Hi, next project: a robot vacuum and mop for people in flats and small houses who want the floors done while they're at work. It goes in at the cheaper end of the shelf, so the factory cost has to stay under €80. Plan on 100,000 a year.

It has to get under furniture with 110 mm of clearance, turn on the spot between chair legs 400 mm apart, and weigh under 4.5 kg empty. It crosses 10 mm door strips, never goes down the stairs, cleans up to the skirting, keeps its bearings in an unlit room and notices when it bumps into something. We're advertising 10 kPa at the fan, 14.4 V, 50 W flat out and 3.6 hours on the quiet setting, so those are fixed. I want room for at least 200 ml of dirt and 250 ml of water, 0.4 kg together, and you should be able to lift it all out with one hand without turning the robot over. Hair must come off the brushes without tools.

It has to work with the charging base we already sell. That gives 20 V and 0.9 A through two sprung contacts, 88 mm apart, which meet the robot's underside 9.5 mm above the floor and 125 mm ahead of its centre. It also sends out a left and a right infrared beam to steer by. Full again overnight, say 10 hours. It also has to pass IEC 60335 for household appliances.

## Design

**Getting under, round and over things**

1. **Load case.** The robot weighs 4.0 kg, plus 0.4 kg in the bin: 4.4 × 9.81 = 43 N. With the wheels near the middle, each carries up to 21.6 N. The hard cases are the 10 mm strip and a stalled wheel.

2. **Round body, 350 mm across.** The wheel axle lies 4 mm ahead of the centre, so the body turns within 2 × (175 + 4) = 358 mm. A square nose of the same width reaches corners better, but sweeps about 490 mm and jams between the chair legs. Side brushes reach into the corners instead.

3. **Drive wheels, Ø70.** On a 10 mm edge a Ø70 wheel needs a friction coefficient of about 0.98, and a Ø50 wheel 1.33. The blocks of the TPE tyre help to hook the edge. Climbing takes 21.6 N × 24.5 mm = 0.53 N m, against 0.6 N m at the current limit. Rated torque, 0.12 N m a wheel, pulls 2 × 0.12 / 0.035 = 6.9 N, or 16% of the loaded weight, for rolling and mop drag.

4. **Brushed motors and moulded gears.** Brushless hub motors are quieter, but the €80 rules them out. Four 12:34 spur stages give 64:1 and 0.29 m/s. Three stages of 4:1 need a last wheel of 38 mm instead of 27 mm, which brings the gear case under the axle down from 18 mm to about 12 mm above the floor. Acetal and nylon gears alternate. The output shaft runs in a 6800 ball bearing and a plain bore in the cover, which takes about 21.6 × 7 / 10.7 = 14 N from the robot's weight.

5. **Sprung arms.** Fixed wheels hang free when the nose or tail rides up. Each gear case is therefore a 55 mm arm that drops about 26 mm. Its spring pulls 21 N on a 29 mm lever, so 11 N reaches the wheel. That is less than the weight on it, and the arm normally sits on its upper stop. Cases and wheel housings are PA6-GF30, since they hold motors, pins and pivots.

6. **Front and rear support.** A caster with a Ø25 wheel carries the nose. The mop carries the tail; with the mop off, a Ø14 roller does. A 36° ramp leads strips under the nose.

**From the floor to the bin**

7. **Roller and floating deck.** The mouth is 172 × 29 mm. A motor in line with the roller would take 38 mm of that width, so it lies parallel, ahead of the roller, and drives through 8:1 gears. Rated torque is 0.05 N m, or 2.6 N at the bristle tips. The deck pivots 52.5 mm ahead of the roller and gives it about 6 mm of float. A silicone bellows joins it to the bin.

8. **Hair.** Two latches free the guard, and the roller then swings out of its drive cross. The side brushes pull off. Two wires across the mouth keep rugs and cables out.

9. **Side brushes.** They reach 82 mm and, with the roller between them, sweep a strip 381 mm wide, 15 mm beyond the body on each side. Bought gear motors give 0.03 N m, with 0.12 N m at peak.

10. **Bin and tank in one, lifted from above.** A rear drawer would have to pass the fan and the laser, which stand there. The bin drops in over the roller under a hinged lid, and its floor steps down behind the roller to gain volume. It is clear PC, so the user sees both levels.

11. **Water.** A peristaltic pump meters water and shuts the line when it stops. Four 1 mm nozzles wet the cloth.

**Knowing where it is and when to stop**

12. **Laser scanner.** A camera costs less height but fails in the dark. The deck is 81.5 mm high, and the turret brings the total to 98 mm.

13. **Bumper and edges.** The bumper moves 3 mm onto two microswitches, which cost less than ranging sensors. Six infrared sensors watch for stairs, and a seventh follows walls.

**Power**

14. **Pack.** Eight 18650 cells hold 14.4 × 5.2 = 75 Wh in 400 g. Four more cells would add about 200 g and half as much again to the cost of the cells. Charging at 0.8 A and up to 16.8 V puts up to 13.4 W into the pack, and the base gives 18 W.

15. **Leads.** The main board lies above the pack at the front, with its sockets along three edges. Wheel and roller leads leave near their pivots, so they need little slack. The key lead has a loop that lets the top cover lift 55 mm.

**How 100,000 a year are made**

- Chassis, bottom cover, top cover and water manifold: moulded ABS V0. The first three enclose the pack and must resist fire under IEC 60335; the manifold is welded to the chassis. Floors and decks are 2.5 to 3 mm thick; walls have 1° of draft, or 0.6° on tall ribs and tall walls. Slides form the chassis grilles and the bumper's window.
- Lid, rear panel, turret cap, bumper, guard and fan duct: moulded ABS. Exhaust duct: pressed rubber.
- Bin and its lids: moulded PC. Wheel housings and gear cases: moulded PA6-GF30.
- Gears, caster and tail roller: acetal or PA6, moulded.
- Roller tube: extruded ABS, sawn and drilled for tufts and blade studs.
- Tyres and brush hubs: TPE. Bellows, keypad and filler plug: pressed silicone.
- Gaskets, cloth and felt: die-cut.
- Springs: stamped stainless strip for the bumper, coiled steel for the wheels. Charging pads: stamped brass, nickel plated. Caster stem: cold-headed steel.
- Bought: motors, fan, scanner, pump, pack, switches, bearings, pins, filter and screws. Thread-forming screws in cored bosses save inserts.

**Assembly and service**

1. Fit the manifold, charging pads, sensors, bump switches and caster to the chassis.
2. Lay in the wheel arms, screw their housings over them and hook on the springs.
3. Add brush motors, fan duct, fan, pump and main board, then the bumper.
4. Turn it over. Lay in the roller deck and battery, and close the bottom cover, which carries no leads.
5. Turn it back. Fit the bellows, plug in the leads, and add the top cover, bin, lid and rear panel.
6. Fit roller, guard, side brushes and mop from below.

The battery is reached through the bottom cover, once mop and side brushes are off. A wheel module comes out from above, after the mop, rear panel, lid, bin and top cover, and one screw from below.

**Against the brief**

The model still lacks the changes called for below.

- Cost under €80: not costed; parts, moulds and assembly must be priced before release. Brushed drives, microswitches and moulded gears serve it.
- 110 mm clearance: met, 98 mm.
- Turning within 400 mm: met, 358 mm for the body and 365 mm over the side brushes' rubber arms; the bristles reach further, but bend.
- Under 4.5 kg empty: met, 4.0 kg.
- 10 mm strips: not met, with the mop on or off. The fixed mop plate has no ramp, and its blunt front edge, less than 5 mm above the floor, runs into the strip; with the mop off, the tail roller's frame does, which hangs lower still. Before release each needs a ramp in front, which takes some of the cloth and whose slope must be worked out from the wheels' push. It must begin above the strip, so the bottom cover, 9.5 mm above the floor, needs a bevel there too. At 30° the mop's ramp would be 11 mm long and push the hem's tape onto the water nozzles, which must then move back. The rest is to be worked out, then tested: torque has only 13% in hand, from which mop drag still comes off; the tyres must find the grip of 0.98; and the caster's wheel, even after its fork has ridden up on the strip, meets the edge just 3.7 mm below its axle, which can take a push of about three times its load. If the wheels can't give that, the caster must be larger.
- Stairs: to be tested on dark and shiny floors.
- Skirting: the sweep reaches past the body; pick-up to be tested. In a square corner the bristles end 247 - 146 - 82 = 19 mm short, so they must be longer, or the buyer asked whether that will do.
- Unlit rooms: met by the laser, though the turret's legs leave four blind sectors.
- Noticing bumps: met ahead, at bumper height, where 1.6 mm of the 3 mm travel trips a switch. The rear and the turret have no switch, so a knock there can only show in the wheel encoders and the laser's scans, which is to be tested. Nothing looks ahead below the laser, so low obstacles are only felt.
- 14.4 V and 10 kPa: met by the pack's and fan's ratings; suction at the mouth will be lower.
- 50 W: to be tested. The fan takes 35 W and the other drives are rated at 12 + 10 + 3 + 2 + 1 = 28 W, so the controller throttles the fan when the roller works hard; how far is still to be worked out.
- 3.6 hours: to be tested. It allows 75 / 3.6 = 21 W on average, less than those 28 W even without the fan, so the quiet setting needs a power budget, with roller and brushes slowed too; flat out the pack lasts 1.5 hours.
- Dirt: met, about 244 ml (325 ml, less 60 behind the filter and 21 for pocket and inlet). Water: met, about 305 ml (325 ml, less 20 for pockets, skirt and draft).
- One-hand lift from above: to be tested. Thumb and finger reach into two pockets, one in the tank's lid and one in the dust lid, and grip the 44 mm between them. The pockets are 17 mm wide, less than most thumbs, so try whether the tip of a broad thumb holds the full bin; if not, they must be widened. The middle of this grip lies within about 5 mm of the full bin's centre; in the dust lid alone, close to the duct's gasket, it would lie about 70 mm off and the bin would hang tilted. Both pockets keep clear of the inlet flap, which swings up to the lid. The gasket holds the bin back about 85 mm from the grip, so try whether the bin comes out without jamming.
- Hair without tools: roller and side brushes come out by hand; whether tightly wound hair then strips off without cutting is to be tested.
- Charging base: met, with 18 × 14 mm pads at the contacts' places and a receiver for each beam; steering in is to be tested.
- Full in 10 hours: 5.2 / 0.8 = 6.5 hours plus the final taper; to be tested.
- IEC 60335: to be tested.
- Gear life: to be tested. A stalled wheel puts 0.6 / 0.0136 = 44 N on the last nylon pinion, about 47 MPa at the tooth root, so the controller switches a wheel motor off when its encoder has stood still for 0.5 s under power. Climbing a strip puts 0.53 / 0.0136 = 39 N on it, nearly as much. Moist PA6 yields at roughly 45 MPa, so this gear must first be made wider or of a stronger material, and the test must include many crossings.

design.py (build123d, millimetres) builds the pieces and their assembly, and ends with product, the parts list, where each made piece names the folder of its shop programs. Its other words: bodies: what moves as one, the first standing still; joins: how the copies of a body hold; joints: a tree, each at 0 in the pose drawn; stops: copies that meet at the end of a range; couples: gears, screws, belts and cables; followers: pushed along until they touch; rolls: how it runs on the floor; springs: their two ends; cables: drawn only; order: each copy with the way it comes from, and how far; show: about six seconds of the product at work; along: threaded on before the wire is fixed; bends: pressed aside as the other moves; limbs: a latch, tab or flap that bends as part of its piece; yearly: how many are made in a year; spec: the ratings, loads, sizes and flows of such a product; drives: what moves each axis; tools: tool points with their payload. Part 1 of 4:

FILE: design.py
"""Hussa robot vacuum and mop. The front is toward -y;"right" is +x."""
import math
from functools import cache

from build123d import *


# ---- moulding and screws
WALL, DRAFT, STEEP = 2, 1, 0.6  # STEEP: the draft of tall ribs and walls
PILOT, CLEAR, BOSS, HEAD = 2.3, 3.3, 6.4, 7  # for 2.9 screws
PILOT_S, CLEAR_S, BOSS_S, HEAD_S = 1.7, 2.5, 5, 4.6  # for 2.2 screws
LUG = 2.5

# ---- body
RADIUS, HEIGHT = 175, 98
Z_BOTTOM, Z_COVER = 9.5, 12  # faces of the bottom cover
Z_UNDER, Z_FLOOR = 18, 21  # faces of the chassis floor
Z_SEAM, Z_CEILING, Z_DECK, Z_LID, Z_TOP = 74, 75, 78, 78.5, 81.5
R_FRONT, R_COVER, R_COVER_REAR, R_CROWN, R_LID = 161, 167, 171.3, 172, 167.5
SHELL, FRONT_WALL = 4.1, 3.3  # walls of the chassis at their foot
SHELL_END, CHAMFER = 12.5, 3.5  # where the rear shell begins, rise of the bottom cover's rim behind it
RAMP, RAMP_TOE, RAMP_Y, Z_RIM = 36, 163, 8, 15  # the front ramp is a cone about a point behind the centre, and rises to the bumper's lip, 18 above the floor
RAKE = 1.25  # the cover's rim, the strip and the bumper's foot rise toward the front; their heights count at the bumper's ends
COVER_SCREWS = [(82, -121), (71, -50), (139, 53), (118, 108)]  # the last pair lies under the mop
Z_COVER_SEAT, Z_COVER_CUP = 13, 15
SEAL_SCREW, Z_SEAL_SEAT = (-63.5, -123.5), 16
TOP_SCREWS, PANEL_SCREW, Z_POSTS = [(69, -132), (156, 26), (142, 80)], (98, 127), 66
LABEL, LABEL_Y = (100, 40, 0.2), -48.7
GRILLE_Y, GRILLE_Z = (95, 117), (35, 40, 45, 50, 55)

# ---- bumper
R_BUMPER, R_BUMPER_IN, BUMPER_END, BAND_END, BUMPER_TRAVEL, BUMPER_DRAFT = 174.1, 171, 6, -49, 3, 0.55
Z_STRIP, Z_BUMPER, Z_BAND = 15.3, 18.8, 40
R_STRIP, STRIP_ANGLES, STRIP_LIP = 168, (12.5, 41, 55, 86), (171, 173.3, 1)
GUIDE_PEG, GUIDE_D, GUIDE_PLAY, GUIDE_V = (157.5, -12), 4, (3, 4.5), 25  # play to each side and backward; the V centres the bumper
WINDOW_X, WINDOW_Z, PANE_FLANGE = 62, (48, 64), 1.2
LEAF_T, LEAF_W, LEAF_ROOT, LEAF_FREE, LEAF_BEND, LEAF_R = 0.3, 6, 16, 31.4, 3, 2
LEAF_AT, LEAF_SCREW, LEAF_PEG, LEAF_PEG_HOLE, LEAF_PRELOAD = (2, -162, 40), 4.5, 10.5, 2.1, 8
SWITCH_ANGLE, R_SWITCH, Z_SWITCH, STRIKER_GAP, STRIKER_W = 35, 162, 26.5, 0.4, 9  # the switches face outward on the shoulders
BUMPER_STOPS, SHOULDER_STOP, FLANK_STOP = (24, 70), (46, 2.5), 3  # x of the front ribs, angle and gap of the shoulder's, y of the flank's
SWITCH, SWITCH_EARS, SWITCH_PITCH, SWITCH_HOLE, TERMINALS = (13.3, 7, 5.3), 18.5, 13, 3, (0, -4)  # Omron D2HW
PLUNGER, PLUNGER_OFF, PLUNGER_TRAVEL = 4.2, 2.8, 2.1  # it trips at 0.8; the bumper presses it 2, an arm 1.45

# ---- drive wheels; sizes in the arm count from the pivot: along the arm, up, outward
WHEEL_D, WHEEL_W, AXLE_Y, RIM_D, TREAD, BLOCKS = 70, 18, -4, 60, 2.3, 24
TYRE_KEY, TYRE_STRETCH = (0.7, 4, 5), 1
PINION, GEAR, SHIFT, MODULES = 12, 34, 0.35, (0.5, 0.5, 0.6, 0.8)  # four stages, 64:1
SHAFTS = [sum(MODULES[:k]) * (PINION + GEAR) / 2 for k in range(5)]
ARM, CASE_X, PIVOT_Z, DROP = SHAFTS[-1], 128, 29, 27
ARM_RISE = math.degrees(math.asin((WHEEL_D / 2 - PIVOT_Z) / ARM))
PIVOT_Y = AXLE_Y - ARM * math.cos(math.radians(ARM_RISE))
CASE_R, CASE_SEAM, CASE_W, CASE_TAPER, CASE_TAIL = (14.5, 17), 6.5, 17.5, 39, 9.8
CASE_SCREWS, CASE_SEAT = [(15, 11.5), (15, -11.5), (44, 13)], 9
GEAR_SPANS = [(2.6, 5.1, 13.2), (12.9, 10.4, 6.6), (9.9, 6.9, 2.4)]  # wheel's face, its back, pinion's end
PIN_D, COLLAR_D, TRUNNION_D, FLATS, HUB_WEB, OUTPUT_SPAN = 2, 27.8, 8, (9, 7), (-15.2, -13), (2.5, 6.4)
LEVER_LEAN, LEVER_EYE, LEVER_PEG, LEVER_W, LEVER_T = DROP / 2, 30, 35, 9, 3
WHEEL_OPENING = [(107.5, -43), (127, -43), (127, -57.3), (146.3, -57.3), (146.3, 16.5), (132, 16.5), (132, 37.3), (107.5, 37.3)]
WELL_X, WELL_Y = (107.6, 127.4, 130, 146.1), (-75.5, -42, 16.5, 33.5)  # inside the wheel housing
Z_LOW_ROOF, Z_HIGH_ROOF = WHEEL_D / 2 + CASE_R[1], 72.5
HOUSING_SCREWS, SPRING_POST, POST_D = [(120, -78), (153, -30), (119, 42.5)], (136, 12, 62), 5.4
CORNER_SCREW, CASE_NOTCHES = (142.8, 13), [(8.5, 1.2), (30, 4)]  # notches under the gear cover: place along the arm, width
SPRING_D, SPRING_WIRE, SPRING_FITTED, SPRING_FREE = 7.5, 1, 79.1, 58  # lengths inside the hooks, from behind the post to the lever's eye; 21 N, which is 11 N on the wheel
LIFT_SWITCH, Z_LOOM = (143.8, -46.2), 71
WHEEL_MOTOR, WHEEL_MOTOR_PITCH = (24.4, 30.8), 17  # RK-370

# ---- caster and tail roller
CASTER_Y, WELL_D, FORK_D, TRAIL, CASTER_D, CASTER_W, CASTER_PIN = -136, 47, 45, 8, 25, 20, (3, 30)
Z_FORK, Z_SOCKET, STEM_D = (17, 26.3, 31), 44, 4  # fork's rim, roof and boss
STEM_L, STEM_HEAD, STEM_GROOVE = 20.3, (6.6, 1.4), (3.2, 17.9, 18.55)
TAIL_Y, TAIL_Z, TAIL_D, TAIL_W, TAIL_PIN = 160.5, 8, 14, 7.6, (2, 12)
TAIL_FRAME, Z_TAIL_FRAME = (14.6, 18.8), 3.3

# ---- side brushes
BRUSH, BRUSH_R, HUB_D, BRUSH_ARM, ARM_ANGLES = (108.3, -98.3), 82, 29, 39, (60, 180, 300)
DOME, DOME_D, DOME_H = (101.5, -93), 64, 1.8
Z_BRUSH_ARM, TUFT_ROOT, BRUSH_SQUARE, BRUSH_NECK, Z_NECK = (2.6, 5.6), (31, 3.6, 1.4), 4, 3.2, (10, 11.4)
CORE_D, CORE_FIN, Z_CORE, HUB_BOSS = 7.6, (5, 1.6), (7.5, 13, 16), 12  # rigid core: sleeve, reach and width of its fins, their foot and top, its own top
BRUSH_MOTOR, BRUSH_LUGS = -16, [(-8, 18.5), (-8, -18.5), (-37.5, 0)]

# ---- roller; sizes in its gear case count from the motor: toward the roller, down, outward
ROLLER_Y, ROLLER_Z, ROLLER_D, TUBE_D, TUBE_L, TWIST, ROW_TURN = 24.5, 19.2, 38.4, 20, 166, 90, 13
TUBE_WALL, ROW_HOLE, TUFT_PITCH, TUFT_TIP, STUD_PITCH = 3, 3, 5, 4.8, 14
MOUTH_X, MOUTH_W, MOUTH_Y, WIRE_X, WIRE_L, WIRE_D = 3.5, 172, (10, 39), 28, 42, 1
GUARD_X, GUARD_Y, Z_GUARD = 102, (-0.2, 72.8), (3, 5.5)
SKIDS, FELTS, FELT = (-98.4, -91.7, -83.6, 90.6), [(21.5, 61.3), (92, 61.3)], (8, 7, 2)
LATCH_X, LATCH_Y, LATCH_LEG, LATCH_TOP, HOOK_X, Z_HOOK = (37, 59), (56.5, 71), (42, 44), 16.5, 79, 10
LATCH_SPAN, LATCH_T, HOOK_W = (58.5, 66.5), 1.1, 7
HOOK_Y, HOOK_T, GUARD_LUG, GUARD_TILT = (2, 3.7), 1.8, (70, 57), 12  # the hooks' tabs lie 2 over the housing's bars, and the lugs keep them there
TUNNEL_X, TUNNEL_R, Z_SHELF = (-85, 92), 20.5, (7.5, 9.5)
FLOAT_AT, FLOAT, SAG, FLOAT_ARMS, FLOAT_PIN, FLOAT_REST = (-28, 22), 5.5, 1.2, (-34, 66), 6, -6  # the deck rides on the floor between its stops
THROAT, THROAT_Y, Z_THROAT = (76, 12), 36, 44
TRAIN_SLOPE, ROLLER_MODULE, TRAIN_R, TRAIN_W = 16, 0.6, 13.2, 13  # 8:1
TRAIN = [0, *(ROLLER_MODULE * z / 2 for z in (PINION + GEAR, 2 * (PINION + GEAR), 2 * PINION + 4 * GEAR))]
TRAIN_SCREWS, TRAIN_EARS = [(38, 10.3), (38, -10.3), (-9.7, 0)], [(29, -17), (74, -2)]
ROLLER_MOTOR, ROLLER_MOTOR_PITCH = (27.7, 38), 16  # RS-385
CROSS, CROSS_CORE, Z_CROSS, DOG_R, BACKLASH = (5.2, 2.2), 2.4, (-4.1, -10.5), 3.3, 12  # drive cross: reach and width of its arms, and where they lie in the plug
ROLLER_TILT, DRIVE_BORE = 12, 17.5  # cross and socket taper and the dogs have backlash, so that the roller swings out
HOOD_X, HOOD_Y, Z_HOOD = 103, (-38, 49, 74.6), (48.5, 26.5)  # inside the chassis's hood

# ---- bin, tank, air and water
BIN_X, BIN_Y, BIN_STEP, Z_BIN, BIN_WALL, BIN_DRAFT = 100, (-43, 87.5), 52.3, (29.3, 51.8, 76), 2.5, 0.9
DIVIDER, FILLER, BIN_MAGNET, Z_COLLAR = (63, 21), (80, -22), (42, -36.1, 58), 61.8
GRIPS, GRIP, PLUG_TAB, TETHER = [(5, -6.5), (5, 56.5)], (20, 22, 12), (8, 19.5), (4, 27)  # one grip in the tank's lid and one in the dust lid, on either side of the full bin's centre
DOOR_HINGE, DOOR_EARS, DOOR_EAR, DOOR_PIN, DOOR_OPEN = (69.5, 75.8), (34, 72), (4.4, 7), (2, 12), 100
CATCH_Y, CATCH, Z_CATCH, LATCH_OPEN, FLAP, FLAP_OPEN = 55, (8, 0.9), 64, 7, (79, 19, 0.5), 70
FILTER_X, FILTER_Y, FILTER_Z, FILTER, FOAM, OUTLET = -52, 71.35, 52, (80, 40, 10), (74, 37.4, 3), (62, 24)
GASKET_T, GASKET_W, LID_GASKET, LID_SKIRT, SQUEEZE, LIP_RISE = 4, 2.5, (3, 2), 3, 0.8, 0.4
BOOT, BOOT_T, Z_BOOT = (0.95, 5.9), 0.8, 42  # the bellows' collar and outer wall, counted from the throat's bore
DUCT_Y, DUCT_WALL, Z_DUCT, Z_PLENUM, Z_RISER, DUCT_SCREWS = (89.5, 101), 1.8, Z_FLOOR + 1, 32, 68.3, [(-70, 106), (-22, 139), (85, 122)]
BLOWER, Z_BLOWER, BLOWER_R, BLOWER_LUGS, Z_BLOWER_LUG = (56, 125), (34.2, 56, 66), 33, (20, 135, 240), 38
NOZZLE_X, NOZZLE_Y, NOZZLE_Z = 97, (94, 114), (36, 54)
SPIKE, PUMP, PORT_PITCH, PUMP_EARS, DRIP_Y, DRIPS = (82, 80), (123.5, 80, 48), 14, [(108.5, 64), (138.5, 64)], 92, (-90, -30, 30, 90)
CHANNEL, CHANNEL_WALL, DRIP_D = (3.6, 3.2), 1.6, 1  # a wide channel and fine nozzles share the water evenly

# ---- mop
MOP_X, MOP_Y, WING_Y, R_MOP, CLOTH_T, HEM, Z_MOP = 147.5, 74.3, 64.6, 173.5, 4, 12, (4.8, 7.2)
MOP_HOOK, MOP_HOOK_W, Z_MOP_SEAT, Z_MOP_BARB, MOP_MAGNET, TAPES = (100, 113), 12, 16.1, 16.6, (-125, 84), [(60, 112), (45, 145), (114, 98)]
HEM_T, HEM_Y, HEM_TAPE, TAPE, MOP_LIP = 0.5, 82, (280, 10), (40, 20, 0.8), 1.2  # a lip shields the hem, and tape holds it all along
MAGNET, REED = (10, 3), (MOP_MAGNET[0] + 7.5, MOP_MAGNET[1])  # the reed lies beside the magnet's axis, where the field runs along it

# ---- sensors, supply and boards
CLIFFS = [(55, -148.3, 20.3), (143.8, -72, 65), (157.3, 54.8, 108)]  # x, y, turn
CLIFF, Z_CLIFF, CLIFF_SLOPE, SEPTUM, PANE = (27, 8), (16, 17), 33, 1.2, (11.7, 6.4, 1)  # the face slopes with the ramp
Z_SKIDS, WALL_SENSOR = (18.1, 15.5), (-15, 50)  # tops of the front and side skids; y and z on the right flank
PAD_AT, PAD, PAD_T, PAD_H, PEDESTAL = (44, -125), (18, 14), 0.4, 7, (23.2, 18.6)
PAD_EYE = (1.5, 2.2)  # hole for the lead, and its distance from the tip
PACK, PACK_Y, Z_PACK, PACK_WALL = (132, 38, 38), -72, 13.2, 3
PLUG, PLUG_AT = (13.4, 5.2, 10.8), (8, -102, 15)  # halves of an MR30 connector, above the bottom cover
BOARD, BOARD_Y, Z_BOARD, BOARD_T = (136, 62), -81, 57.5, 1.6
BOARD_SCREWS, SHIELD_PEGS, Z_SHIELD, SHIELD_SKIRT = [(50, -100), (50, -57)], (32, -54), 70.5, 2.4
KEYS_Y, KEY_PITCH, Z_KEY_BOARD, KEY_BOARD, KEY_SCREW = -128, 18, 68.4, (58, 26), 25
DOCK_BOARD, DOCK_AT, DOCK_HOOD = (40, 18), (-149, 56), (14.4, 14, 16)
BOARD_R, DOCK_BOARD_R, CLIFF_BOARD_R = 2, 1, 0.5  # corners
SPEAKER, SPEAKER_D = (-112, 107.5, 44), 28  # behind the left grille

# ---- sockets on the main board: edge, and place along it
SOCKETS = {"right brush": ("right", -104), "fan": ("right", -89), "right wheel": ("right", -71), "pump": ("right", -57.5),
           "left brush": ("left", -104), "laser": ("left", -94.3), "speaker": ("left", -84.3), "left wheel": ("left", -70.5), "roller": ("left", -57),
           "battery": ("front", -26), "left switches": ("front", -15.5), "dock": ("front", -8), "charge": ("front", 1.5), "keys": ("front", 11.5), "right switches": ("front", 20), "wall": ("front", 28),
           **{f"{side} cliff {k + 1}": ("front", s * (37.5 + 8 * k)) for side, s in (("right", 1), ("left", -1)) for k in range(3)}}
KEY_SOCKET, Z_KEY_LOOP, DOCK_SOCKET, CLIFF_PADS, BIN_SENSOR = (12, 5), 35.5, (-11.5, -4.5), 9, (42, -52.2)

# ---- laser and lid
TURRET_Y, TURRET_R, Z_TURRET, LEG_R, LEG_ANGLES = 130, 36.5, (84, 92), 32.3, (45, 135, 225, 315)
LASER_R, HEAD_R, LASER_POD, LASER_LUGS, Z_TRAY = 33, 28.5, (-42, -2), [(33, 19), (29, -24.5)], (69, 71.8)
HINGE, HINGE_X, HINGE_PIN, LID_SEAM, LID_CUT, LID_OPEN = (134, 76), 65.2, 4.6, 122, 46.5, 100
EAR_T, EAR_PITCH, EAR_DROP, EAR_TAIL, CHEEK_T, Z_LID_STOP = 4.4, 8.4, 3.8, 10, 3.2, 66.5
LID_MAGNET, MAGNET_GAP = (45, -142, 76), 1
SCOOP, Z_SCOOP, LID_NOTCH = (35, -147.5), 69.5, -156


# ================================================================ sketches and features
def polar(r, angle, x=0, y=0):
    return x + r * math.cos(math.radians(angle)), y + r * math.sin(math.radians(angle))


def pairs(*points):
    return [(s * x, y) for x, y in points for s in (1, -1)]


def outline(*corners, r=0):
    face = Face(Wire.make_polygon(corners))
    return face.fillet_2d(r, face.vertices()) if r else face


def rect(x0, x1, y0, y1, r=0):
    return outline((x0, y0), (x1, y0), (x1, y1), (x0, y1), r=r)


def plate(w, h, x=0, y=0, r=0):
    return rect(x - w / 2, x + w / 2, y - h / 2, y + h / 2, r)


def disc(d, x=0, y=0):
    return Face(Wire.make_circle(d / 2, Plane((x, y, 0))))


def discs(d, points):
    return [disc(d, x, y) for x, y in points]


def link(a, ra, b, rb):
    """The outline round two circles."""
    way = math.degrees(math.atan2(b[1] - a[1], b[0] - a[0]))
    spread = math.degrees(math.acos((ra - rb) / math.dist(a, b)))
    p = [polar(ra, way + spread, *a), polar(ra, way + 180, *a), polar(ra, way - spread, *a),
         polar(rb, way - spread, *b), polar(rb, way, *b), polar(rb, way + spread, *b)]
    return Face(Wire([Edge.make_three_point_arc(*p[:3]), Edge.make_line(p[2], p[3]), Edge.make_three_point_arc(*p[3:]), Edge.make_line(p[5], p[0])]))


def sector(r0, r1, a0, a1):
    inner, outer = ([polar(r, a) for a in (a0, (a0 + a1) / 2, a1)] for r in (r0, r1))
    return Face(Wire([Edge.make_three_point_arc(*outer), Edge.make_line(outer[2], inner[2]), Edge.make_three_point_arc(*inner[::-1]), Edge.make_line(inner[0], outer[0])]))


def arch(x, y, r, foot):
    """A round top about x, y on legs that spread down to y = foot."""
    spread = (y - foot) * math.tan(math.radians(DRAFT))
    return merged(disc(2 * r, x, y), outline((x - r, y), (x - r - spread, foot), (x + r + spread, foot), (x + r, y)))


def merged(first, *others):
    first, *others = (f if f.normal_at().Z > 0 else -f for f in (first, *others))
    (face,) = first.fuse(*others).clean().faces()
    return face


def less(first, *others):
    return max(first.cut(*others).faces(), key=lambda f: f.area)


def common(first, other):
    return first.intersect(other).faces()[0]


def both(*faces):
    return [g for f in faces for g in (f, f.mirror(Plane.YZ))]


def drafted(face, z0, z1, draft=DRAFT, on=Plane.XY):
    """A prism that has the sketch's size at z0 and narrows toward z1."""
    solid = Solid.extrude(Pos(0, 0, z0) * face, (0, 0, z1 - z0))
    if draft:
        sides = [f for f in solid.faces() if abs(f.normal_at().Z) < 0.5]
        solid = solid.draft(sides, Plane((0, 0, z0), z_dir=(0, 0, z1 - z0)), draft)
    return on.location * solid


def pad(faces, z0, z1, draft=DRAFT, on=Plane.XY, mode=Mode.ADD):
    add([drafted(f, z0, z1, draft, on) for f in (faces if isinstance(faces, list) else [faces])], mode=mode)


def pocket(faces, z0, z1, draft=DRAFT, on=Plane.XY):
    pad(faces, z0, z1, draft, on, Mode.SUBTRACT)


def holes(d, points, z0, z1, on=Plane.XY):
    pocket(discs(d, points), z0, z1, 0, on)


def lead_ins(d, points, mouth, toward, on=Plane.XY):
    """Chamfers at the mouths of holes."""
    pocket(discs(d + 0.6, points), mouth, mouth + math.copysign(0.4, toward - mouth), 45, on)


def pilots(d, points, mouth, end, on=Plane.XY):
    """Deep cored holes, which have this size half-way down."""
    wide = d + abs(end - mouth) * math.tan(math.radians(STEEP))
    pocket(discs(wide, points), mouth, end, STEEP, on)
    lead_ins(wide, points, mouth, end, on)


def turned(*profile, at=(0, 0)):
    """A solid of revolution from (radius, height) corners, or from a sketch of them."""
    face = profile[0] if isinstance(profile[0], Face) else outline(*profile)
    return Pos(*at) * Solid.revolve(Plane.XZ * face, 360, Axis.Z)


def across(face, x0, x1):
    """A sketch in y, z drawn out along x."""
    return drafted(face, x0, x1, 0, Plane.YZ)


def along(face, y0, y1):
    """A sketch in x, z drawn out along y."""
    return drafted(face, -y0, -y1, 0, Plane.XZ)


def teeth(module, count, shift, gap_first=False):
    """Involute teeth of 20 degrees, thinned for the backlash of moulded wheels."""
    pitch, pressure = module * count / 2, math.radians(20)
    base, tip, root = pitch * math.cos(pressure), pitch + module * (0.95 + shift), pitch - module * (1.25 - shift)
    roll = lambda r: math.tan(a := math.acos(min(base / r, 1))) - a
    half = lambda r: math.degrees((math.pi / 2 + 2 * shift * math.tan(pressure) - 0.12) / count + roll(pitch) - roll(r))
    flank, edges = (root, (max(root, base) + tip) / 2 - 0.15 * module, tip), []
    for k in range(count):
        mid = 360 / count * (k + 0.5 * gap_first)
        rise, fall = [polar(r, mid - half(r)) for r in flank], [polar(r, mid + half(r)) for r in flank[::-1]]
        edges += [Edge.make_three_point_arc(*rise), Edge.make_line(rise[2], fall[0]), Edge.make_three_point_arc(*fall),
                  Edge.make_line(fall[2], polar(root, mid + 360 / count - half(root)))]
    return Face(Wire(edges))


def ribbed_seat(d, x):
    """A seat for a bearing of this diameter, whose eight ribs are crushed by 0.1."""
    return less(disc(d + 0.15, x, 0), *(disc(1.6, *polar(d / 2 + 0.7, 45 * k, x)) for k in range(8)))


def flatted(d, flats):
    return common(disc(d), plate(2 * d, flats))


def mirrored(piece, plane):
    with BuildPart() as other:
        mirror(piece, plane)
    return other.part


# ================================================================ places
def arm_place(side):
    return Plane((side * CASE_X, PIVOT_Y, PIVOT_Z), (0, *polar(1, ARM_RISE)), (side, 0, 0)).location


def cliff_place(k, side):
    x, y, turn = CLIFFS[k]
    return Location((side * x, y, 0), side * turn)


def brush_place(side):
    return Location((side * BRUSH[0], BRUSH[1], 0), 90 - 90 * side)


def rim_place(angle, r):
    """A place on the rim, so many degrees to the right of straight ahead, whose y points inward."""
    return Rot(0, 0, angle) * Pos(0, -r)


def raked(z, y):
    return z + (BUMPER_END - y) * math.tan(math.radians(RAKE))


def under_rake(z):
    """All that lies under the raked plane at this height."""
    return across(outline((-230, -30), (40, -30), (40, raked(z, 40)), (-230, raked(z, -230))), -230, 230)


def at(place, *point):
    return tuple((place * Pos(*point)).position)


SIDES = (1, -1)
TRAIN_PLACE = Plane((TUNNEL_X[0], *polar(-TRAIN[-1], -TRAIN_SLOPE, ROLLER_Y, ROLLER_Z)), (0, *polar(1, -TRAIN_SLOPE)), (-1, 0, 0)).location
ROLLER_PLACE = Plane((MOUTH_X, ROLLER_Y, ROLLER_Z), (0, *polar(1, -TRAIN_SLOPE)), (1, 0, 0)).location
STRIP_SCREWS = pairs(*(polar(R_STRIP, a - 90) for a in STRIP_ANGLES))
BRUSH_SCREWS = [at(brush_place(s), *p)[:2] for s in SIDES for p in BRUSH_LUGS]
BLOWER_SCREWS = [polar(BLOWER_R + 4, a, *BLOWER) for a in BLOWER_LUGS]
LASER_SCREWS = [(x, TURRET_Y + y) for x, y in pairs(*LASER_LUGS)]
LEGS = [polar(LEG_R, a, 0, TURRET_Y) for a in LEG_ANGLES]
SHOULDER = rim_place(SWITCH_ANGLE, R_SWITCH)
SWITCH_SCREWS = pairs(*(at(SHOULDER, s * SWITCH_PITCH / 2 - PLUNGER_OFF, SWITCH_HOLE, 0)[:2] for s in SIDES))
PORTS = [(PUMP[0] + s * PORT_PITCH / 2, PUMP[1]) for s in (-1, 1)]
NOZZLES = [(x, DRIP_Y) for x in DRIPS]
FLOAT_RIBS = (FLOAT_ARMS[0] + 3.1, FLOAT_ARMS[1] - 3.1)
EARS, CHEEKS = ([s * HINGE_X + k * EAR_PITCH for s in SIDES for k in steps] for steps in ((-0.5, 0.5), (-1, 0, 1)))
WIRE_HOLES, ROLLER_SLOT = pairs((59.5, -136.5), (130, -86.5), (150.5, 41)), (-62, -45.2)  # each passes its plug: the cliff sensors' and the roller motor's
X_FLANK = R_FRONT - 0.1
PACK_HOLE = (-26, PLUG_AT[1])


# ================================================================ chassis and covers
def tall_posts(points, z1, d=8, core=4.8, pilot=PILOT, grip=11):
    """Screw posts on the chassis floor, cored from below."""
    pad(discs(d, points), Z_FLOOR, z1, STEEP)
    pocket(discs(core, points), Z_UNDER, z1 - grip, STEEP)
    pilots(pilot, points, z1, z1 - grip)


def seat(x, y, z, r, width, t, z0, z1):
    """A rib across x with a half-round bearing about y, z; it stands on z0 and ends at z1."""
    return drafted(plate(t, width, x, y), z0, z1, STEEP) - across(disc(2 * r, y, z), x - t, x + t)


def shell_room(grow=0):
    """The room inside the rear shell."""
    return drafted(disc(2 * (RADIUS - SHELL + grow)), Z_FLOOR, Z_SEAM, -STEEP)


def make_chassis():
    rear = rect(-200, 200, SHELL_END, 200)
    hood_top = [z + WALL for z in Z_HOOD]
    pack_roof = Z_PACK + PACK[2] + 0.2
    with BuildPart() as chassis:
        # floor, rear shell with its skirt, front wall
        shell = common(disc(2 * RADIUS), rear)
        pad(merged(shell, disc(2 * R_FRONT), *both(sector(150, 164.5, -32, -12), sector(150, R_SWITCH + 1, SWITCH_ANGLE - 95.5, SWITCH_ANGLE - 86.5))), Z_UNDER, Z_FLOOR, 0)
        add(turned((171.8, 13.5), (173.6, 13.5), (RADIUS, Z_UNDER), (171.7, Z_UNDER)) & drafted(rear, Z_UNDER, 0))
        pad(less(shell, common(disc(2 * (RADIUS - SHELL)), rect(-200, 200, SHELL_END + SHELL, 200)), rect(FRONT_WALL - R_FRONT, R_FRONT - FRONT_WALL, 0, 30)), Z_FLOOR, Z_SEAM, STEEP)
        pad([sector(R_FRONT - FRONT_WALL, R_FRONT, -145, -35), *both(rect(X_FLANK - FRONT_WALL + 0.2, X_FLANK, -22, SHELL_END + 1))], Z_FLOOR, Z_SEAM, STEEP)
        pocket(plate(DOCK_BOARD[0] + 2, 12, 0, -R_FRONT), Z_SEAM, WINDOW_Z[0])
        # hood over the roller, which is also the floor of the bin bay
        pad(rect(-HOOD_X - WALL, HOOD_X + WALL, HOOD_Y[0] - WALL, HOOD_Y[1] + WALL, 3), Z_FLOOR, hood_top[0])
        pad(rect(-HOOD_X - 1.9, HOOD_X + 1.9, 40, HOOD_Y[2] + WALL, 3), Z_FLOOR, hood_top[1])
        pocket(rect(-HOOD_X, HOOD_X, HOOD_Y[0], HOOD_Y[1], 1), Z_UNDER, Z_HOOD[0])
        pocket(rect(-HOOD_X + 0.1, HOOD_X - 0.1, 40, HOOD_Y[2], 1), Z_UNDER, Z_HOOD[1])
        pocket(throat_outline(BOOT[1]), Z_HOOD[0], hood_top[0], 0)
        add([seat(x, *FLOAT_AT, FLOAT_PIN / 2 + 0.15, 22, 3, Z_HOOD[0], FLOAT_AT[1]) for x in FLOAT_RIBS])
        pad(both(plate(20, 3, 70, -30)), hood_top[0], Z_BIN[1])
        pad(both(plate(20, 3, 70, 65)), hood_top[1], Z_BIN[0])
        pad([rect(x - 1, x + 1, 49.5, BIN_STEP + 0.25) for x in (FILTER_X - 25, FILTER_X + 25)], hood_top[1], Z_BIN[1] - 6)  # they back the bin against the duct's gasket
        # battery pocket and caster well
        pad(plate(PACK[0] + 7.6, PACK[1] + 7.6, 0, PACK_Y, 4), Z_FLOOR, pack_roof + PACK_WALL, STEEP)
        pocket(plate(PACK[0] + 1.4, PACK[1] + 1.4, 0, PACK_Y, 1), Z_UNDER, pack_roof, STEEP)
        pad(disc(WELL_D + 2 * WALL, 0, CASTER_Y), Z_UNDER, Z_FORK[2] + WALL)
        pad(both(plate(6, 5.6, DOCK_BOARD[0] / 2 - 0.4, DOCK_AT[0] + BOARD_T / 2)), Z_FLOOR, DOCK_AT[1] + 4, STEEP)  # posts of the dock board
        pocket(disc(WELL_D, 0, CASTER_Y), Z_UNDER, Z_FORK[2])
        pad(disc(9, 0, CASTER_Y), Z_FORK[2] + WALL, Z_SOCKET)
        for end in (Z_FORK[2], Z_SOCKET):
            pocket(disc(STEM_D + 0.25, 0, CASTER_Y), end, (Z_FORK[2] + Z_SOCKET) / 2, STEEP)
        # bulkheads and ribs
        pad([less(common(disc(330), rect(-96, 12, DUCT_Y[0], 200)), common(disc(325.2), rect(-93.6, 9.6, 0, 200)), rect(-90, 30, 0, 158)), rect(-146, -95, 90, 92.4)], Z_FLOOR, Z_FLOOR + 29, STEEP)
        pad(both(rect(103.2, 105.6, 50, 88), rect(64.8, 67, -143.6, -110.4), rect(58, 60.2, -111, -94), rect(13, 15.2, -116, -94), rect(36, 66.4, -112.2, -110)), Z_FLOOR, Z_FLOOR + 22, STEEP)
        pad(both(rect(103.8, 157, 46.5, 48.7)), Z_FLOOR, Z_FLOOR + 15, STEEP)
        pad([Rot(0, 0, a) * rect(163.5, RADIUS - 2, -0.9, 0.9) for a in (15, 22, 82, 94, 106, 118, 150, 158, 165)], Z_FLOOR, Z_FLOOR + 40, STEEP)
        pad([plate(150, 1.6, 0, 110), plate(130, 1.6, 0, 134), *both(plate(1.6, 56, 28, 128), plate(1.6, 48, 55, 124), plate(30, 1.6, 50, -108.5))], Z_UNDER, Z_COVER + 0.2)
        # wheel openings, with the lower bearings of the arms
        (x0, x1, x2, x3), (cx, cy) = WELL_X, (v - BOSS / 2 for v in CORNER_SCREW)
        opening = outline((x0, -42), (x1, -42), (x1, -74.2), (140, -74.2), (140, -65), (x3, -62), (x3, cy), (cx, cy), (cx, WELL_Y[2]), (131, WELL_Y[2]), (131, 37), (x0, 37), r=0.8)
        pocket(both(opening, rect(84, x1 - 2.2, PIVOT_Y - 13.4, PIVOT_Y + 13.4, 0.8)), Z_UNDER, Z_FLOOR, 0)
        inner = drafted(rect(x1 - 2.2, x1, PIVOT_Y - 13.5, PIVOT_Y + 13.5), Z_UNDER, Z_COVER + 0.3) + drafted(rect(x1 - 2.2, x1, PIVOT_Y - 14, PIVOT_Y + 14), Z_FLOOR, PIVOT_Z - 5)
        outer = seat(x3 + 1.2, PIVOT_Y, PIVOT_Z, TRUNNION_D / 2 + 0.15, TRUNNION_D + 0.2, 2.2, Z_FLOOR, PIVOT_Z - 2)
        add([s for solid in (inner, outer) for s in (solid, solid.mirror(Plane.YZ))])
        add([across(disc(COLLAR_D + 0.3, PIVOT_Y, PIVOT_Z), s * (x1 - 3), s * (x1 + 1)) for s in SIDES], mode=Mode.SUBTRACT)
        # screw bosses
        from_above = pairs(*HOUSING_SCREWS) + BRUSH_SCREWS + DUCT_SCREWS
        pad(discs(BOSS, from_above), Z_UNDER, Z_COVER + 1)
        pad(discs(BOSS, pairs(*COVER_SCREWS)), Z_UNDER, Z_COVER_CUP)
        pad(discs(BOSS, pairs(*COVER_SCREWS) + [SEAL_SCREW]), Z_FLOOR, Z_FLOOR + 3.5)
        pilots(PILOT, from_above, Z_FLOOR, Z_COVER + 1)
        holes(CLEAR, pairs(CORNER_SCREW), Z_UNDER, Z_FLOOR)
        pilots(PILOT, pairs(*COVER_SCREWS), Z_COVER_CUP, Z_FLOOR + 3.5)
        holes(PILOT_S, [SEAL_SCREW], Z_UNDER, Z_FLOOR + 3.5)
        tall_posts(pairs(*TOP_SCREWS), Z_POSTS)
        tall_posts(pairs(PANEL_SCREW), Z_POSTS, 11, 7.6, CLEAR, WALL)
        pad(both(rect(BOARD_SCREWS[0][0] - 1.7, BOARD_SCREWS[0][0] + 1.7, BOARD_SCREWS[0][1], PACK_Y - PACK[1] / 2 - 2)), Z_FLOOR, pack_roof + PACK_WALL - 0.5, STEEP)
        tall_posts(pairs(BOARD_SCREWS[0]), Z_BOARD, 7, 4, PILOT_S, 9)
        pad(discs(BOSS, BLOWER_SCREWS), Z_FLOOR, Z_BLOWER_LUG, STEEP)
        pilots(PILOT, BLOWER_SCREWS, Z_BLOWER_LUG, Z_FLOOR + 1)  # blind, since the water runs underneath
        tall_posts(PUMP_EARS, PUMP[2] - LUG / 2, 7, 4, grip=9)
        pad(discs(BOSS_S, pairs(BOARD_SCREWS[1])), pack_roof + PACK_WALL, Z_BOARD)
        holes(PILOT_S, pairs(BOARD_SCREWS[1]), pack_roof + 0.7, Z_BOARD)
        # pedestals of the charging pads
        px, py = PAD_AT
        pad(both(plate(*PEDESTAL, px, py, 3)), Z_UNDER, Z_BOTTOM + PAD_T)
        pocket(both(plate(PEDESTAL[0] - 3, PEDESTAL[1] - 3, px, py, 0.5)), Z_FLOOR, Z_BOTTOM + PAD_T + WALL)
        grip = PAD[0] / 2 - PAD_T + 0.02
        pocket(both(*(plate(1, PAD[1] + 0.4, px + s * (grip + 0.5), py) for s in SIDES)), Z_BOTTOM, Z_UNDER, 0)
        pocket(both(*(plate(1.5, PAD[1] + 0.4, px + s * (grip + 0.25), py) for s in SIDES)), Z_BOTTOM, Z_BOTTOM + 2 * PAD_T + 0.1, 0)
        # bumper: guide pegs, switch seats, spring seat
        pad(discs(GUIDE_D, pairs(GUIDE_PEG)), Z_UNDER, Z_COVER + 1, 0.5)
        pocket(both(SHOULDER * plate(SWITCH_EARS + 3.6, 12, -PLUNGER_OFF, 2)), Z_FLOOR, Z_SEAM, -STEEP)
        pad(discs(BOSS, SWITCH_SCREWS), Z_FLOOR, Z_SWITCH)
        pilots(PILOT, SWITCH_SCREWS, Z_SWITCH, Z_UNDER)
        lx, ly, lz = LEAF_AT
        pad(rect(-lx - LEAF_ROOT + 1, lx + LEAF_ROOT - 1, ly, -159.7), Z_UNDER, lz + 4, 0)
        pad(both(rect(lx + LEAF_SCREW - 2.3, lx + LEAF_SCREW + 2.3, -160, -153)), Z_FORK[2] + WALL, lz + 2.3)
        pad(discs(2, pairs((lx + LEAF_PEG, lz))), -ly, -ly + 1.2, 0, Plane.XZ)
        holes(PILOT_S, pairs((lx + LEAF_SCREW, lz)), -ly, 154.5, Plane.XZ)
        # slots of the dock board, speaker seat, nests of the cliff and wall sensors
        pocket(plate(DOCK_BOARD[0] + 0.4, BOARD_T + 0.2, 0, DOCK_AT[0] + BOARD_T / 2), DOCK_AT[1] + 4, DOCK_AT[1] - DOCK_BOARD[1] / 2, 0.5)
        x, y, z = SPEAKER
        pad([plate(5, 2, x + 2.5, y + s * 9) for s in SIDES], Z_FLOOR, z + 8, STEEP)
        pad(plate(3.6, 19, x - 1.3, y), Z_FLOOR, z - SPEAKER_D / 2 - 0.1, STEEP)
        (w, h), (y, z) = CLIFF, WALL_SENSOR
        nest = [plate(10, 1.4, 0, h / 2 + 0.85), *both(plate(1.4, 4, w / 2 + 0.85, 2))]
        pad([cliff_place(k, s) * rib for k in range(3) for s in SIDES for rib in nest], Z_UNDER, Z_UNDER - 2)
        pad(plate(3, 2.4, X_FLANK, y - 5), Z_FLOOR, z - h / 2 - 0.1, STEEP)
        pad(plate(3, 2, X_FLANK, y + w / 2 + 0.85), Z_FLOOR, z + h / 2, STEEP)
        # water spigots, shaft and cable holes, grilles
        add([turned((0, Z_FLOOR), (2.6, Z_FLOOR), (2.4, Z_BIN[0] + 2), (1.8, Z_BIN[0] + 3.5), (0, Z_BIN[0] + 3.5), at=SPIKE),
             *(turned((0, Z_FLOOR), (2.1, Z_FLOOR), (2, Z_FLOOR + 4.2), (1.7, Z_FLOOR + 5), (0, Z_FLOOR + 5), at=p) for p in PORTS)])
        pilots(2, [SPIKE, *PORTS], Z_UNDER, Z_BIN[0] + 4)
        off = CHANNEL[0] / 2 + CHANNEL_WALL + 0.9
        pad([*(plate(6, 1.4, x, DRIP_Y + s * off) for x in (-60, 60) for s in SIDES), plate(1.4, 5, DRIPS[0] - off, DRIP_Y), plate(1.4, 5, PORTS[1][0] + off, DRIP_Y - 5)], Z_UNDER, Z_UNDER - 2)  # they locate the manifold
        cradle = lambda grow: plate(2 * PLUG[2] + 2 * grow, PLUG[0] + 2 * grow, *PLUG_AT[:2])
        pad(less(cradle(1.6), cradle(0.2)), Z_UNDER, PLUG_AT[2] + 2)  # cradle of the battery's connector
        pad([plate(2 * PLUG[2] - 4, 1.4, PLUG_AT[0], PLUG_AT[1] + s * (PLUG[0] / 2 + 0.85)) for s in SIDES], PLUG_AT[2] + 2, PLUG_AT[2])
        holes(13, pairs(BRUSH) + [PACK_HOLE], Z_UNDER, Z_FLOOR)
        holes(7, WIRE_HOLES, Z_UNDER, Z_FLOOR)
        pocket(plate(12, 7.2, *ROLLER_SLOT, 2), Z_UNDER, Z_FLOOR, 0)
        slots = [plate(GRILLE_Y[1] - GRILLE_Y[0], 2.6, sum(GRILLE_Y) / 2, z, 1) for z in GRILLE_Z]
        for s in SIDES:
            pocket(slots, s * 150, s * 120, 0.5, Plane.YZ)
    return chassis.part


def cliff_outline(play=0):
    return plate(CLIFF[0] + 2 * play, CLIFF[1] + 2 * play, r=1.2 + play)


def skid_outline(play=0):
    """The dark crescent on the rim, outside each front and side cliff window."""
    half, y = CLIFF[0] / 2 + 1.3 - play, -CLIFF[1] / 2 - 1.2 + play
    return outline((-half, y), (-half, y + 2), (-17.6 - play, y + 2), (-16.4 - play, -7.7 - play), (0, -8.6 - play), (16.4 + play, -7.7 - play), (17.6 + play, y + 2), (half, y + 2), (half, y), r=0.4)


def tail_frame(play=0):
    return plate(TAIL_FRAME[0] + 2 * play, TAIL_FRAME[1] + 2 * play, 0, TAIL_Y, 2.5 + play)


def over_ramp(floor, lift=0):
    """All that lies above this level and inside the front ramp's cone, raised by lift."""
    reach = lambda z: RAMP_TOE + (z - lift - Z_BOTTOM) / math.tan(math.radians(RAMP))
    return turned((0, floor), (reach(floor), floor), (reach(30), 30), (0, 30), at=(0, RAMP_Y))


def make_bottom_cover():
    front = common(disc(2 * R_COVER), outline((-170, -170), (170, -170), (170, -26), (165, -22), (165, 13), (-165, 13), (-165, -22), (-170, -26)))
    rear = turned((0, Z_BOTTOM), (R_COVER, Z_BOTTOM), (R_COVER_REAR, Z_BOTTOM + CHAMFER), (R_COVER_REAR - 0.1, Z_RIM), (R_COVER_REAR - 0.6, Z_RIM), (R_COVER - 0.5, Z_COVER), (0, Z_COVER))
    sphere = (DOME_D ** 2 / 4 + DOME_H ** 2) / (2 * DOME_H)
    cap = common(disc(2 * sphere, 0, Z_BOTTOM - DOME_H + sphere), rect(0, DOME_D, 0, Z_BOTTOM + 0.2))
    with BuildPart() as cover:
        add((over_ramp(Z_BOTTOM) - over_ramp(Z_COVER, Z_COVER - Z_BOTTOM)) & drafted(front, 0, 25, 0) & under_rake(Z_RIM))
        add(rear & drafted(rect(-180, 180, SHELL_END, 180), 0, 20, 0))
        add([turned(cap, at=p) & over_ramp(5, 0.3) for p in pairs(DOME)])
        add([drafted(f, Z_COVER, Z_UNDER) & under_rake(Z_RIM) for f in both(plate(1.4, 10, GUIDE_PEG[0] + 5, GUIDE_PEG[1]))])  # rests of the strip's tongues
        # screw wells
        pad(discs(HEAD + 3.4, pairs(*COVER_SCREWS)), Z_COVER, Z_COVER_CUP)
        pad(disc(HEAD + 3.8, *SEAL_SCREW), Z_COVER, Z_UNDER)
        pocket(discs(HEAD, pairs(*COVER_SCREWS)), Z_BOTTOM - 1, Z_COVER_SEAT)
        pocket(disc(HEAD + 0.4, *SEAL_SCREW), Z_BOTTOM, Z_SEAL_SEAT)
        holes(CLEAR, pairs(*COVER_SCREWS), Z_BOTTOM, Z_UNDER)
        holes(CLEAR_S, [SEAL_SCREW], Z_BOTTOM, Z_UNDER)
        # lower bearings and stops of the roller housing, seats of the mop's hooks, ribs
        add([seat(x, *FLOAT_AT, FLOAT_PIN / 2 + 0.15, 12, 2.8, Z_COVER, FLOAT_AT[1] - 0.2) for x in FLOAT_RIBS])
        pad([plate(7, 2, x, FLOAT_REST) for x in FLOAT_ARMS], Z_COVER, Z_COVER + 1 - (FLOAT_REST + 1 - FLOAT_AT[0]) * math.tan(math.radians(SAG)))
        pad(both(plate(7.4, MOP_HOOK_W + 4, MOP_HOOK[0] + 0.4, MOP_HOOK[1], 1)), Z_COVER, Z_MOP_SEAT)
        pad([plate(110, 1.4, 0, -46), *(plate(1.4, 38, x, -27) for x in (-18, 0, 18, 36))], Z_COVER, Z_COVER + 3)
        # openings
        openings = [rect(-HOOD_X + 0.2, HOOD_X - 0.2, -0.8, MOP_Y - 0.3, 1), disc(WELL_D, 0, CASTER_Y),
                    *both(outline(*WHEEL_OPENING, r=1), plate(PEDESTAL[0] + 0.8, PEDESTAL[1] + 0.8, *PAD_AT, 3.4), disc(HUB_D + 1.4, *BRUSH), plate(3, MOP_HOOK_W + 0.6, MOP_HOOK[0] - 0.7, MOP_HOOK[1])),
                    *(cliff_place(k, s) * cliff_outline(0.25) for k in range(3) for s in SIDES),
                    *(cliff_place(k, s) * merged(skid_outline(0.04), rect(-16, 16, -12, -7)) for k in range(2) for s in SIDES),
                    *discs(5.5, NOZZLES), *discs(HEAD_S + 0.4, STRIP_SCREWS), *discs(HEAD + 0.6, pairs(PANEL_SCREW)),
                    common(disc(60, 0, -135.6), rect(-15, 15, -170, -163.4)), *both(sector(163.2, 165, -42, -38.5))]
        pocket(openings, 0, Z_FLOOR, 0)
        add(across(outline((-163.5, 16.1), (-160, 12.9), (-163.5, 12.9)), -11, 11), mode=Mode.SUBTRACT)  # lead-out behind the slot in the nose
        # frame of the tail roller, which carries the rear when the mop is off
        pad(tail_frame(), Z_COVER, Z_TAIL_FRAME)
        pad(tail_frame(), Z_COVER, Z_COVER + 2.5)
        pocket(plate(TAIL_W + 1.2, TAIL_D + 1.3, 0, TAIL_Y, 1), Z_TAIL_FRAME, Z_COVER_CUP)
        add(across(pin_clip(TAIL_Y, TAIL_Z, TAIL_PIN[0], Z_TAIL_FRAME), -TAIL_PIN[1] / 2 - 0.15, TAIL_PIN[1] / 2 + 0.15), mode=Mode.SUBTRACT)
    return cover.part


def make_label():
    w, h, t = LABEL
    with BuildPart() as label:
        pad(outline((-w / 2, h / 2), (-w / 2, 4 - h / 2), (4 - w / 2, -h / 2), (w / 2 - 4, -h / 2), (w / 2, 4 - h / 2), (w / 2, h / 2), r=2.5), 0, t, 0)
    return label.part


def bay_outline(play):
    return rect(-BIN_X - play, BIN_X + play, BIN_Y[0] - play, BIN_Y[1] + play, 6 + play)


def make_top_cover():
    rim = outline((0, Z_CEILING), (R_LID + 1.5, Z_CEILING), (R_LID + 1.6, Z_SEAM), (R_CROWN, Z_SEAM), (R_CROWN - 0.1, Z_TOP), (R_LID + 1.1, Z_TOP), (R_LID + 1, Z_DECK), (0, Z_DECK))
    rim = rim.fillet_2d(3, [v for v in rim.vertices() if v.Y == Z_TOP and v.X > R_CROWN - 1])
    tray = lambda grow: common(disc(2 * (165 + grow)), rect(-88 - grow, 88 + grow, 91.5 - grow, 200))
    scoop = lambda grow: common(disc(2 * (R_BUMPER_IN - BUMPER_TRAVEL - WALL + grow)), rect(-SCOOP[0] / 2 - grow, SCOOP[0] / 2 + grow, -200, SCOOP[1] + grow, 3 + grow))
    cups = pairs(*TOP_SCREWS, PANEL_SCREW)
    with BuildPart() as cover:
        add(turned(rim))
        # bin well, and the tray for laser and hinges
        pad(less(merged(bay_outline(3.5), plate(19.4, 23.8, -BIN_X, CATCH_Y, 3)), bay_outline(0.6)), Z_CEILING, Z_BIN[1])
        pad(tray(2.3), Z_CEILING, Z_TRAY[0])
        pocket(tray(0), Z_DECK, Z_TRAY[1])
        pocket(bay_outline(0.6), Z_CEILING, Z_TOP, 0)
        pocket(plate(14.4, 18.8, -BIN_X, CATCH_Y, 1), Z_BIN[1], Z_DECK)  # room for the dust lid's latch
        pocket(plate(OUTLET[0] + 14, 10, FILTER_X, BIN_Y[1] + 2), Z_BIN[1], Z_TRAY[0])
        pad(discs(BOSS, LASER_SCREWS), Z_TRAY[0], Z_TRAY[0] - 5.5)
        pilots(PILOT, LASER_SCREWS, Z_TRAY[1], Z_TRAY[0] - 5.5)
        pocket(merged(disc(2 * LASER_R + 1, 0, TURRET_Y), disc(25, LASER_POD[0], TURRET_Y + LASER_POD[1])), Z_TRAY[0], Z_TRAY[1], 0)
        # hinge cheeks, and the slots whose front faces stop the tails of the open lid
        y, z = HINGE
        stop = lambda level: (y - EAR_DROP / math.sin(math.radians(LID_OPEN)) + (level - z) * math.tan(math.radians(LID_OPEN - 90)), level)
        pad([plate(CHEEK_T, 20, x, y + 2) for x in CHEEKS], Z_TRAY[1], Z_LID, STEEP)
        pad(both(plate(2 * EAR_PITCH + CHEEK_T, 10, HINGE_X, y - 3)), Z_TRAY[0], Z_LID_STOP)
        add([across(Pos(y, z) * Rot(0, 0, 180) * arch(0, 0, HINGE_PIN / 2 + 0.15, -4), x - CHEEK_T, x + CHEEK_T) for x in CHEEKS], mode=Mode.SUBTRACT)
        slot = outline(stop(Z_LID_STOP - 1), (y + EAR_TAIL + 1, Z_LID_STOP - 1), (y + EAR_TAIL + 0.8, Z_TRAY[1]), stop(Z_TRAY[1]))
        add([across(slot, x - EAR_T, x + EAR_T) & drafted(plate(EAR_PITCH - CHEEK_T - 0.2, 40, x, y), Z_TRAY[1], Z_LID_STOP - 1, -STEEP) for x in EARS], mode=Mode.SUBTRACT)
        # wells of the lid's magnets
        magnets, face = pairs(LID_MAGNET[:2]), LID_MAGNET[2] - MAGNET_GAP
        pad(discs(13.6, magnets), Z_CEILING, face - WALL)
        pad(discs(9.4, magnets), face - WALL, face - 4.5)
        pocket(discs(10.4, magnets), Z_DECK, face)
        holes(6.15, magnets, face - 3, face)
        # screw wells, keys, ribs, rests of the lid
        pad(discs(HEAD + 3.4, cups), Z_CEILING, Z_POSTS)
        pocket(discs(HEAD, cups), Z_DECK, Z_POSTS + WALL)
        holes(CLEAR, cups, Z_POSTS, Z_DECK)
        pocket(link((-KEY_PITCH / 2, KEYS_Y), 8.3, (KEY_PITCH / 2, KEYS_Y), 8.3), Z_CEILING, Z_DECK, 0)
        pad(discs(BOSS_S, pairs((KEY_SCREW, KEYS_Y))), Z_CEILING, Z_KEY_BOARD + BOARD_T)
        holes(PILOT_S, pairs((KEY_SCREW, KEYS_Y)), Z_KEY_BOARD, Z_CEILING + 0.8)
        pad([plate(220, 1.4, 0, y) for y in (-62, -87, -112)] + both(*(plate(1.4, 66, x, -79) for x in (20, 60))), Z_CEILING, Z_CEILING - 3)
        pad(discs(8, pairs((62, -146), (150, -40), (120, 100))), Z_DECK, Z_LID)
        # finger scoop under the lid's edge; its front is the bumper's upper stop, and its rib holds the dock board down
        pad(scoop(WALL), Z_CEILING, Z_SCOOP - WALL)
        pad(plate(DOCK_BOARD[0] - 16, 2, 0, DOCK_AT[0] + BOARD_T / 2), Z_SCOOP - WALL, DOCK_AT[1] + DOCK_BOARD[1] / 2 + 0.1)
        pocket(scoop(0), Z_DECK, Z_SCOOP)
        pocket(plate(SCOOP[0] - 4, 16, 0, -R_CROWN + 1), Z_TOP, Z_DECK - 1, 10)
    return cover.part


def lid_blank():
    blank = rect(0, R_LID, Z_LID, Z_TOP)
    return turned(blank.chamfer_2d(0.5, 0.5, [v for v in blank.vertices() if v.X > 1 and v.Y == Z_TOP]))

def make_lid():
    y, z = HINGE
    ear = merged(common(disc(2 * (Z_TOP - z), y, z), rect(y - 1, y + 10, z, Z_TOP)), rect(y, y + EAR_TAIL, z - EAR_DROP, Z_LID - 0.3),
                 outline((LID_SEAM - 26, Z_LID), (y, z - EAR_DROP), (y + 1, z), (y, Z_TOP), (LID_SEAM - 26, Z_TOP)))
    reach = EAR_PITCH + CHEEK_T / 2
    with BuildPart() as lid:
        add(lid_blank())
        pocket([rect(-200, 200, LID_SEAM, 200), disc(2 * LID_CUT, 0, y), rect(-SCOOP[0] / 2, SCOOP[0] / 2, -200, LID_NOTCH, 5), link((-KEY_PITCH / 2, KEYS_Y), 8.6, (KEY_PITCH / 2, KEYS_Y), 8.6)], Z_LID, Z_TOP, 0)
        add([across(ear, x - EAR_T / 2, x + EAR_T / 2) for x in EARS])
        add([across(disc(HINGE_PIN, y, z), x - reach, x + reach) for x in (HINGE_X, -HINGE_X)])
        pad(discs(9, pairs(LID_MAGNET[:2])), Z_LID, LID_MAGNET[2])
        holes(6.15, pairs(LID_MAGNET[:2]), LID_MAGNET[2], LID_MAGNET[2] + 3)
    return lid.part


def make_rear_panel():
    y, z = HINGE
    reach = (Z_TOP - z) * math.tan(math.radians(LID_OPEN / 2)) + 0.8  # clear of the open lid's ears
    with BuildPart() as panel:
        add(lid_blank())
        pocket([less(rect(-200, 200, -200, LID_SEAM + 1.3), disc(2 * LID_CUT - 1.6, 0, y)), *(rect(x - EAR_T / 2 - 0.4, x + EAR_T / 2 + 0.4, 100, y + reach) for x in EARS)], Z_LID, Z_TOP, 0)
        pad(disc(2 * TURRET_R, 0, TURRET_Y), Z_TOP, Z_TURRET[0])
        pocket(disc(2 * TURRET_R - 3.6, 0, TURRET_Y), Z_LID, Z_TURRET[0] - WALL)
        holes(2 * HEAD_R + 1.6, [(0, TURRET_Y)], Z_LID, HEIGHT)
        holes(CLEAR_S, LEGS, Z_LID, HEIGHT)
        pad(discs(BOSS, pairs(PANEL_SCREW)), Z_LID, Z_POSTS + WALL)
        pilots(PILOT, pairs(PANEL_SCREW), Z_POSTS + WALL, Z_LID + 0.4)
        pad(discs(3, pairs((44, 154))), Z_LID, Z_TRAY[1])
        pad(both(sector(162.8, 164.8, 64, 72), sector(162.8, 164.8, 76, 83)), Z_LID, Z_TRAY[1] + 1)  # they pass a knock on the turret to the tray's wall
    return panel.part


def make_turret_cap():
    z = Z_TURRET[1]
    crown = outline((0, HEIGHT - WALL), (TURRET_R - 4, HEIGHT - WALL), (TURRET_R - 2.1, HEIGHT - 4), (TURRET_R - WALL, z), (TURRET_R, z), (TURRET_R - 0.1, HEIGHT), (0, HEIGHT))
    legs = [polar(LEG_R, a) for a in LEG_ANGLES]
    with BuildPart() as cap:
        add(turned(crown.fillet_2d(4, [v for v in crown.vertices() if v.Y == HEIGHT and v.X > 1])))
        pad([link(polar(LEG_R - 0.1, a), BOSS / 2 - 0.2, polar(LEG_R + 0.7, a), BOSS / 2 - 0.3) for a in LEG_ANGLES], HEIGHT - 1.8, Z_TURRET[0], STEEP)
        pilots(PILOT_S, legs, Z_TURRET[0], HEIGHT - WALL)
    return cap.part


def make_keypad():
    oval = lambda r: link((-KEY_PITCH / 2, 0), r, (KEY_PITCH / 2, 0), r)
    keys, z = pairs((KEY_PITCH / 2, 0)), Z_KEY_BOARD + BOARD_T
    with BuildPart() as keypad:
        pad(oval(10.5), z, Z_CEILING + 0.3)
        pad(oval(8), Z_CEILING, Z_TOP - 0.8)
        pad(discs(12, keys), Z_TOP - 0.8, Z_TOP, 20)
        pocket(oval(6.8), z, Z_TOP - 2.4)
        pad(discs(3.5, keys), Z_TOP - 2.4, z + 2.2)
    return keypad.part


# ================================================================ bumper
def make_bumper():
    ring = lambda r, end: less(common(disc(2 * r), rect(-200, 200, -200, end)), disc(2 * R_BUMPER_IN))
    gap = lambda r, x=0, y=0: less(disc(2 * R_BUMPER_IN + 2.4), disc(2 * r, x, y))
    top, face = Z_SEAM - 0.5, -PLUNGER - STRIKER_GAP
    with BuildPart() as bumper:
        pad(ring(R_BUMPER, BUMPER_END), Z_BUMPER, top, BUMPER_DRAFT)
        pad(less(ring(RADIUS, BAND_END), disc(2 * R_BUMPER_IN + 2)), Z_BUMPER, Z_BAND, BUMPER_DRAFT)
        # bosses of the strip, and strikers of the switches, on which the plungers slide
        for a in STRIP_ANGLES:
            boss = polar(R_STRIP, a - 90)
            pad(both(link(boss, BOSS_S / 2 + 0.05, polar(R_STRIP + 3, a - 90), 1.6)), Z_BUMPER, raked(Z_BUMPER, boss[1]) + 9)
        striker = merged(rect(-STRIKER_W / 2, STRIKER_W / 2, face - 1.7, face), rect(-0.9, 0.9, R_SWITCH - R_BUMPER_IN - 1, face - 1))
        pad(both(SHOULDER * striker), Z_BUMPER, Z_SWITCH + SWITCH[2], STEEP)
        # ribs that pass a knock to the chassis; the tall pair runs under the top cover's rim
        ahead, low = gap(R_FRONT + 0.05, 0, -BUMPER_TRAVEL), Z_BUMPER + 12
        pad(both(common(ahead, plate(2, 100, BUMPER_STOPS[0], -150))), Z_BUMPER, low, STEEP)
        pad(both(common(ahead, plate(2.6, 100, BUMPER_STOPS[1], -150))), Z_BUMPER, top, BUMPER_DRAFT)
        pad(both(common(gap(R_FRONT + SHOULDER_STOP[1]), rim_place(SHOULDER_STOP[0], R_FRONT) * plate(2, 40)), common(gap(X_FLANK + GUIDE_PLAY[0] - 0.2), plate(40, 2, R_FRONT, FLANK_STOP))), Z_BUMPER, low, STEEP)
        add(under_rake(Z_BUMPER), mode=Mode.SUBTRACT)
        for screw in STRIP_SCREWS:
            pilots(PILOT_S, [screw], raked(Z_BUMPER, screw[1]) - 0.1, raked(Z_BUMPER, screw[1]) + 9)
        pocket(window_outline(0), 180, 150, 0.5, Plane.XZ)
        pocket(wall_opening(), 180, 160, 0.5, Plane.YZ)
    return bumper.part


def wall_opening(grow=0):
    return plate(CLIFF[0] + 6.4 + 2 * grow, CLIFF[1] + 3.4 + 2 * grow, WALL_SENSOR[0] - 1.5, WALL_SENSOR[1], 2)


def window_outline(play):
    return rect(-WINDOW_X + play, WINDOW_X - play, WINDOW_Z[0] + play, WINDOW_Z[1] - play, 5 - play)


def make_bumper_window():
    lean = math.tan(math.radians(BUMPER_DRAFT))
    inner = lambda z: R_BUMPER_IN + (z - Z_BUMPER) * lean
    outer = lambda z: R_BUMPER - (z - Z_BUMPER) * lean
    z0, z1 = WINDOW_Z[0] - 3, WINDOW_Z[1] + 3
    with BuildPart() as window:
        add(turned((inner(z0) - 1, z0), (outer(z0), z0), (outer(z1), z1), (inner(z1) - 1, z1)) & drafted(window_outline(0.32), 150, 180, 0, Plane.XZ))
        add(turned((inner(z0) - PANE_FLANGE, z0), (inner(z0) - 0.03, z0), (inner(z1) - 0.03, z1), (inner(z1) - PANE_FLANGE, z1)) & drafted(window_outline(-2), 150, 180, 0, Plane.XZ))
    return window.part


def strip_seat(screw):
    return raked(Z_STRIP, screw[1]) + 1.9
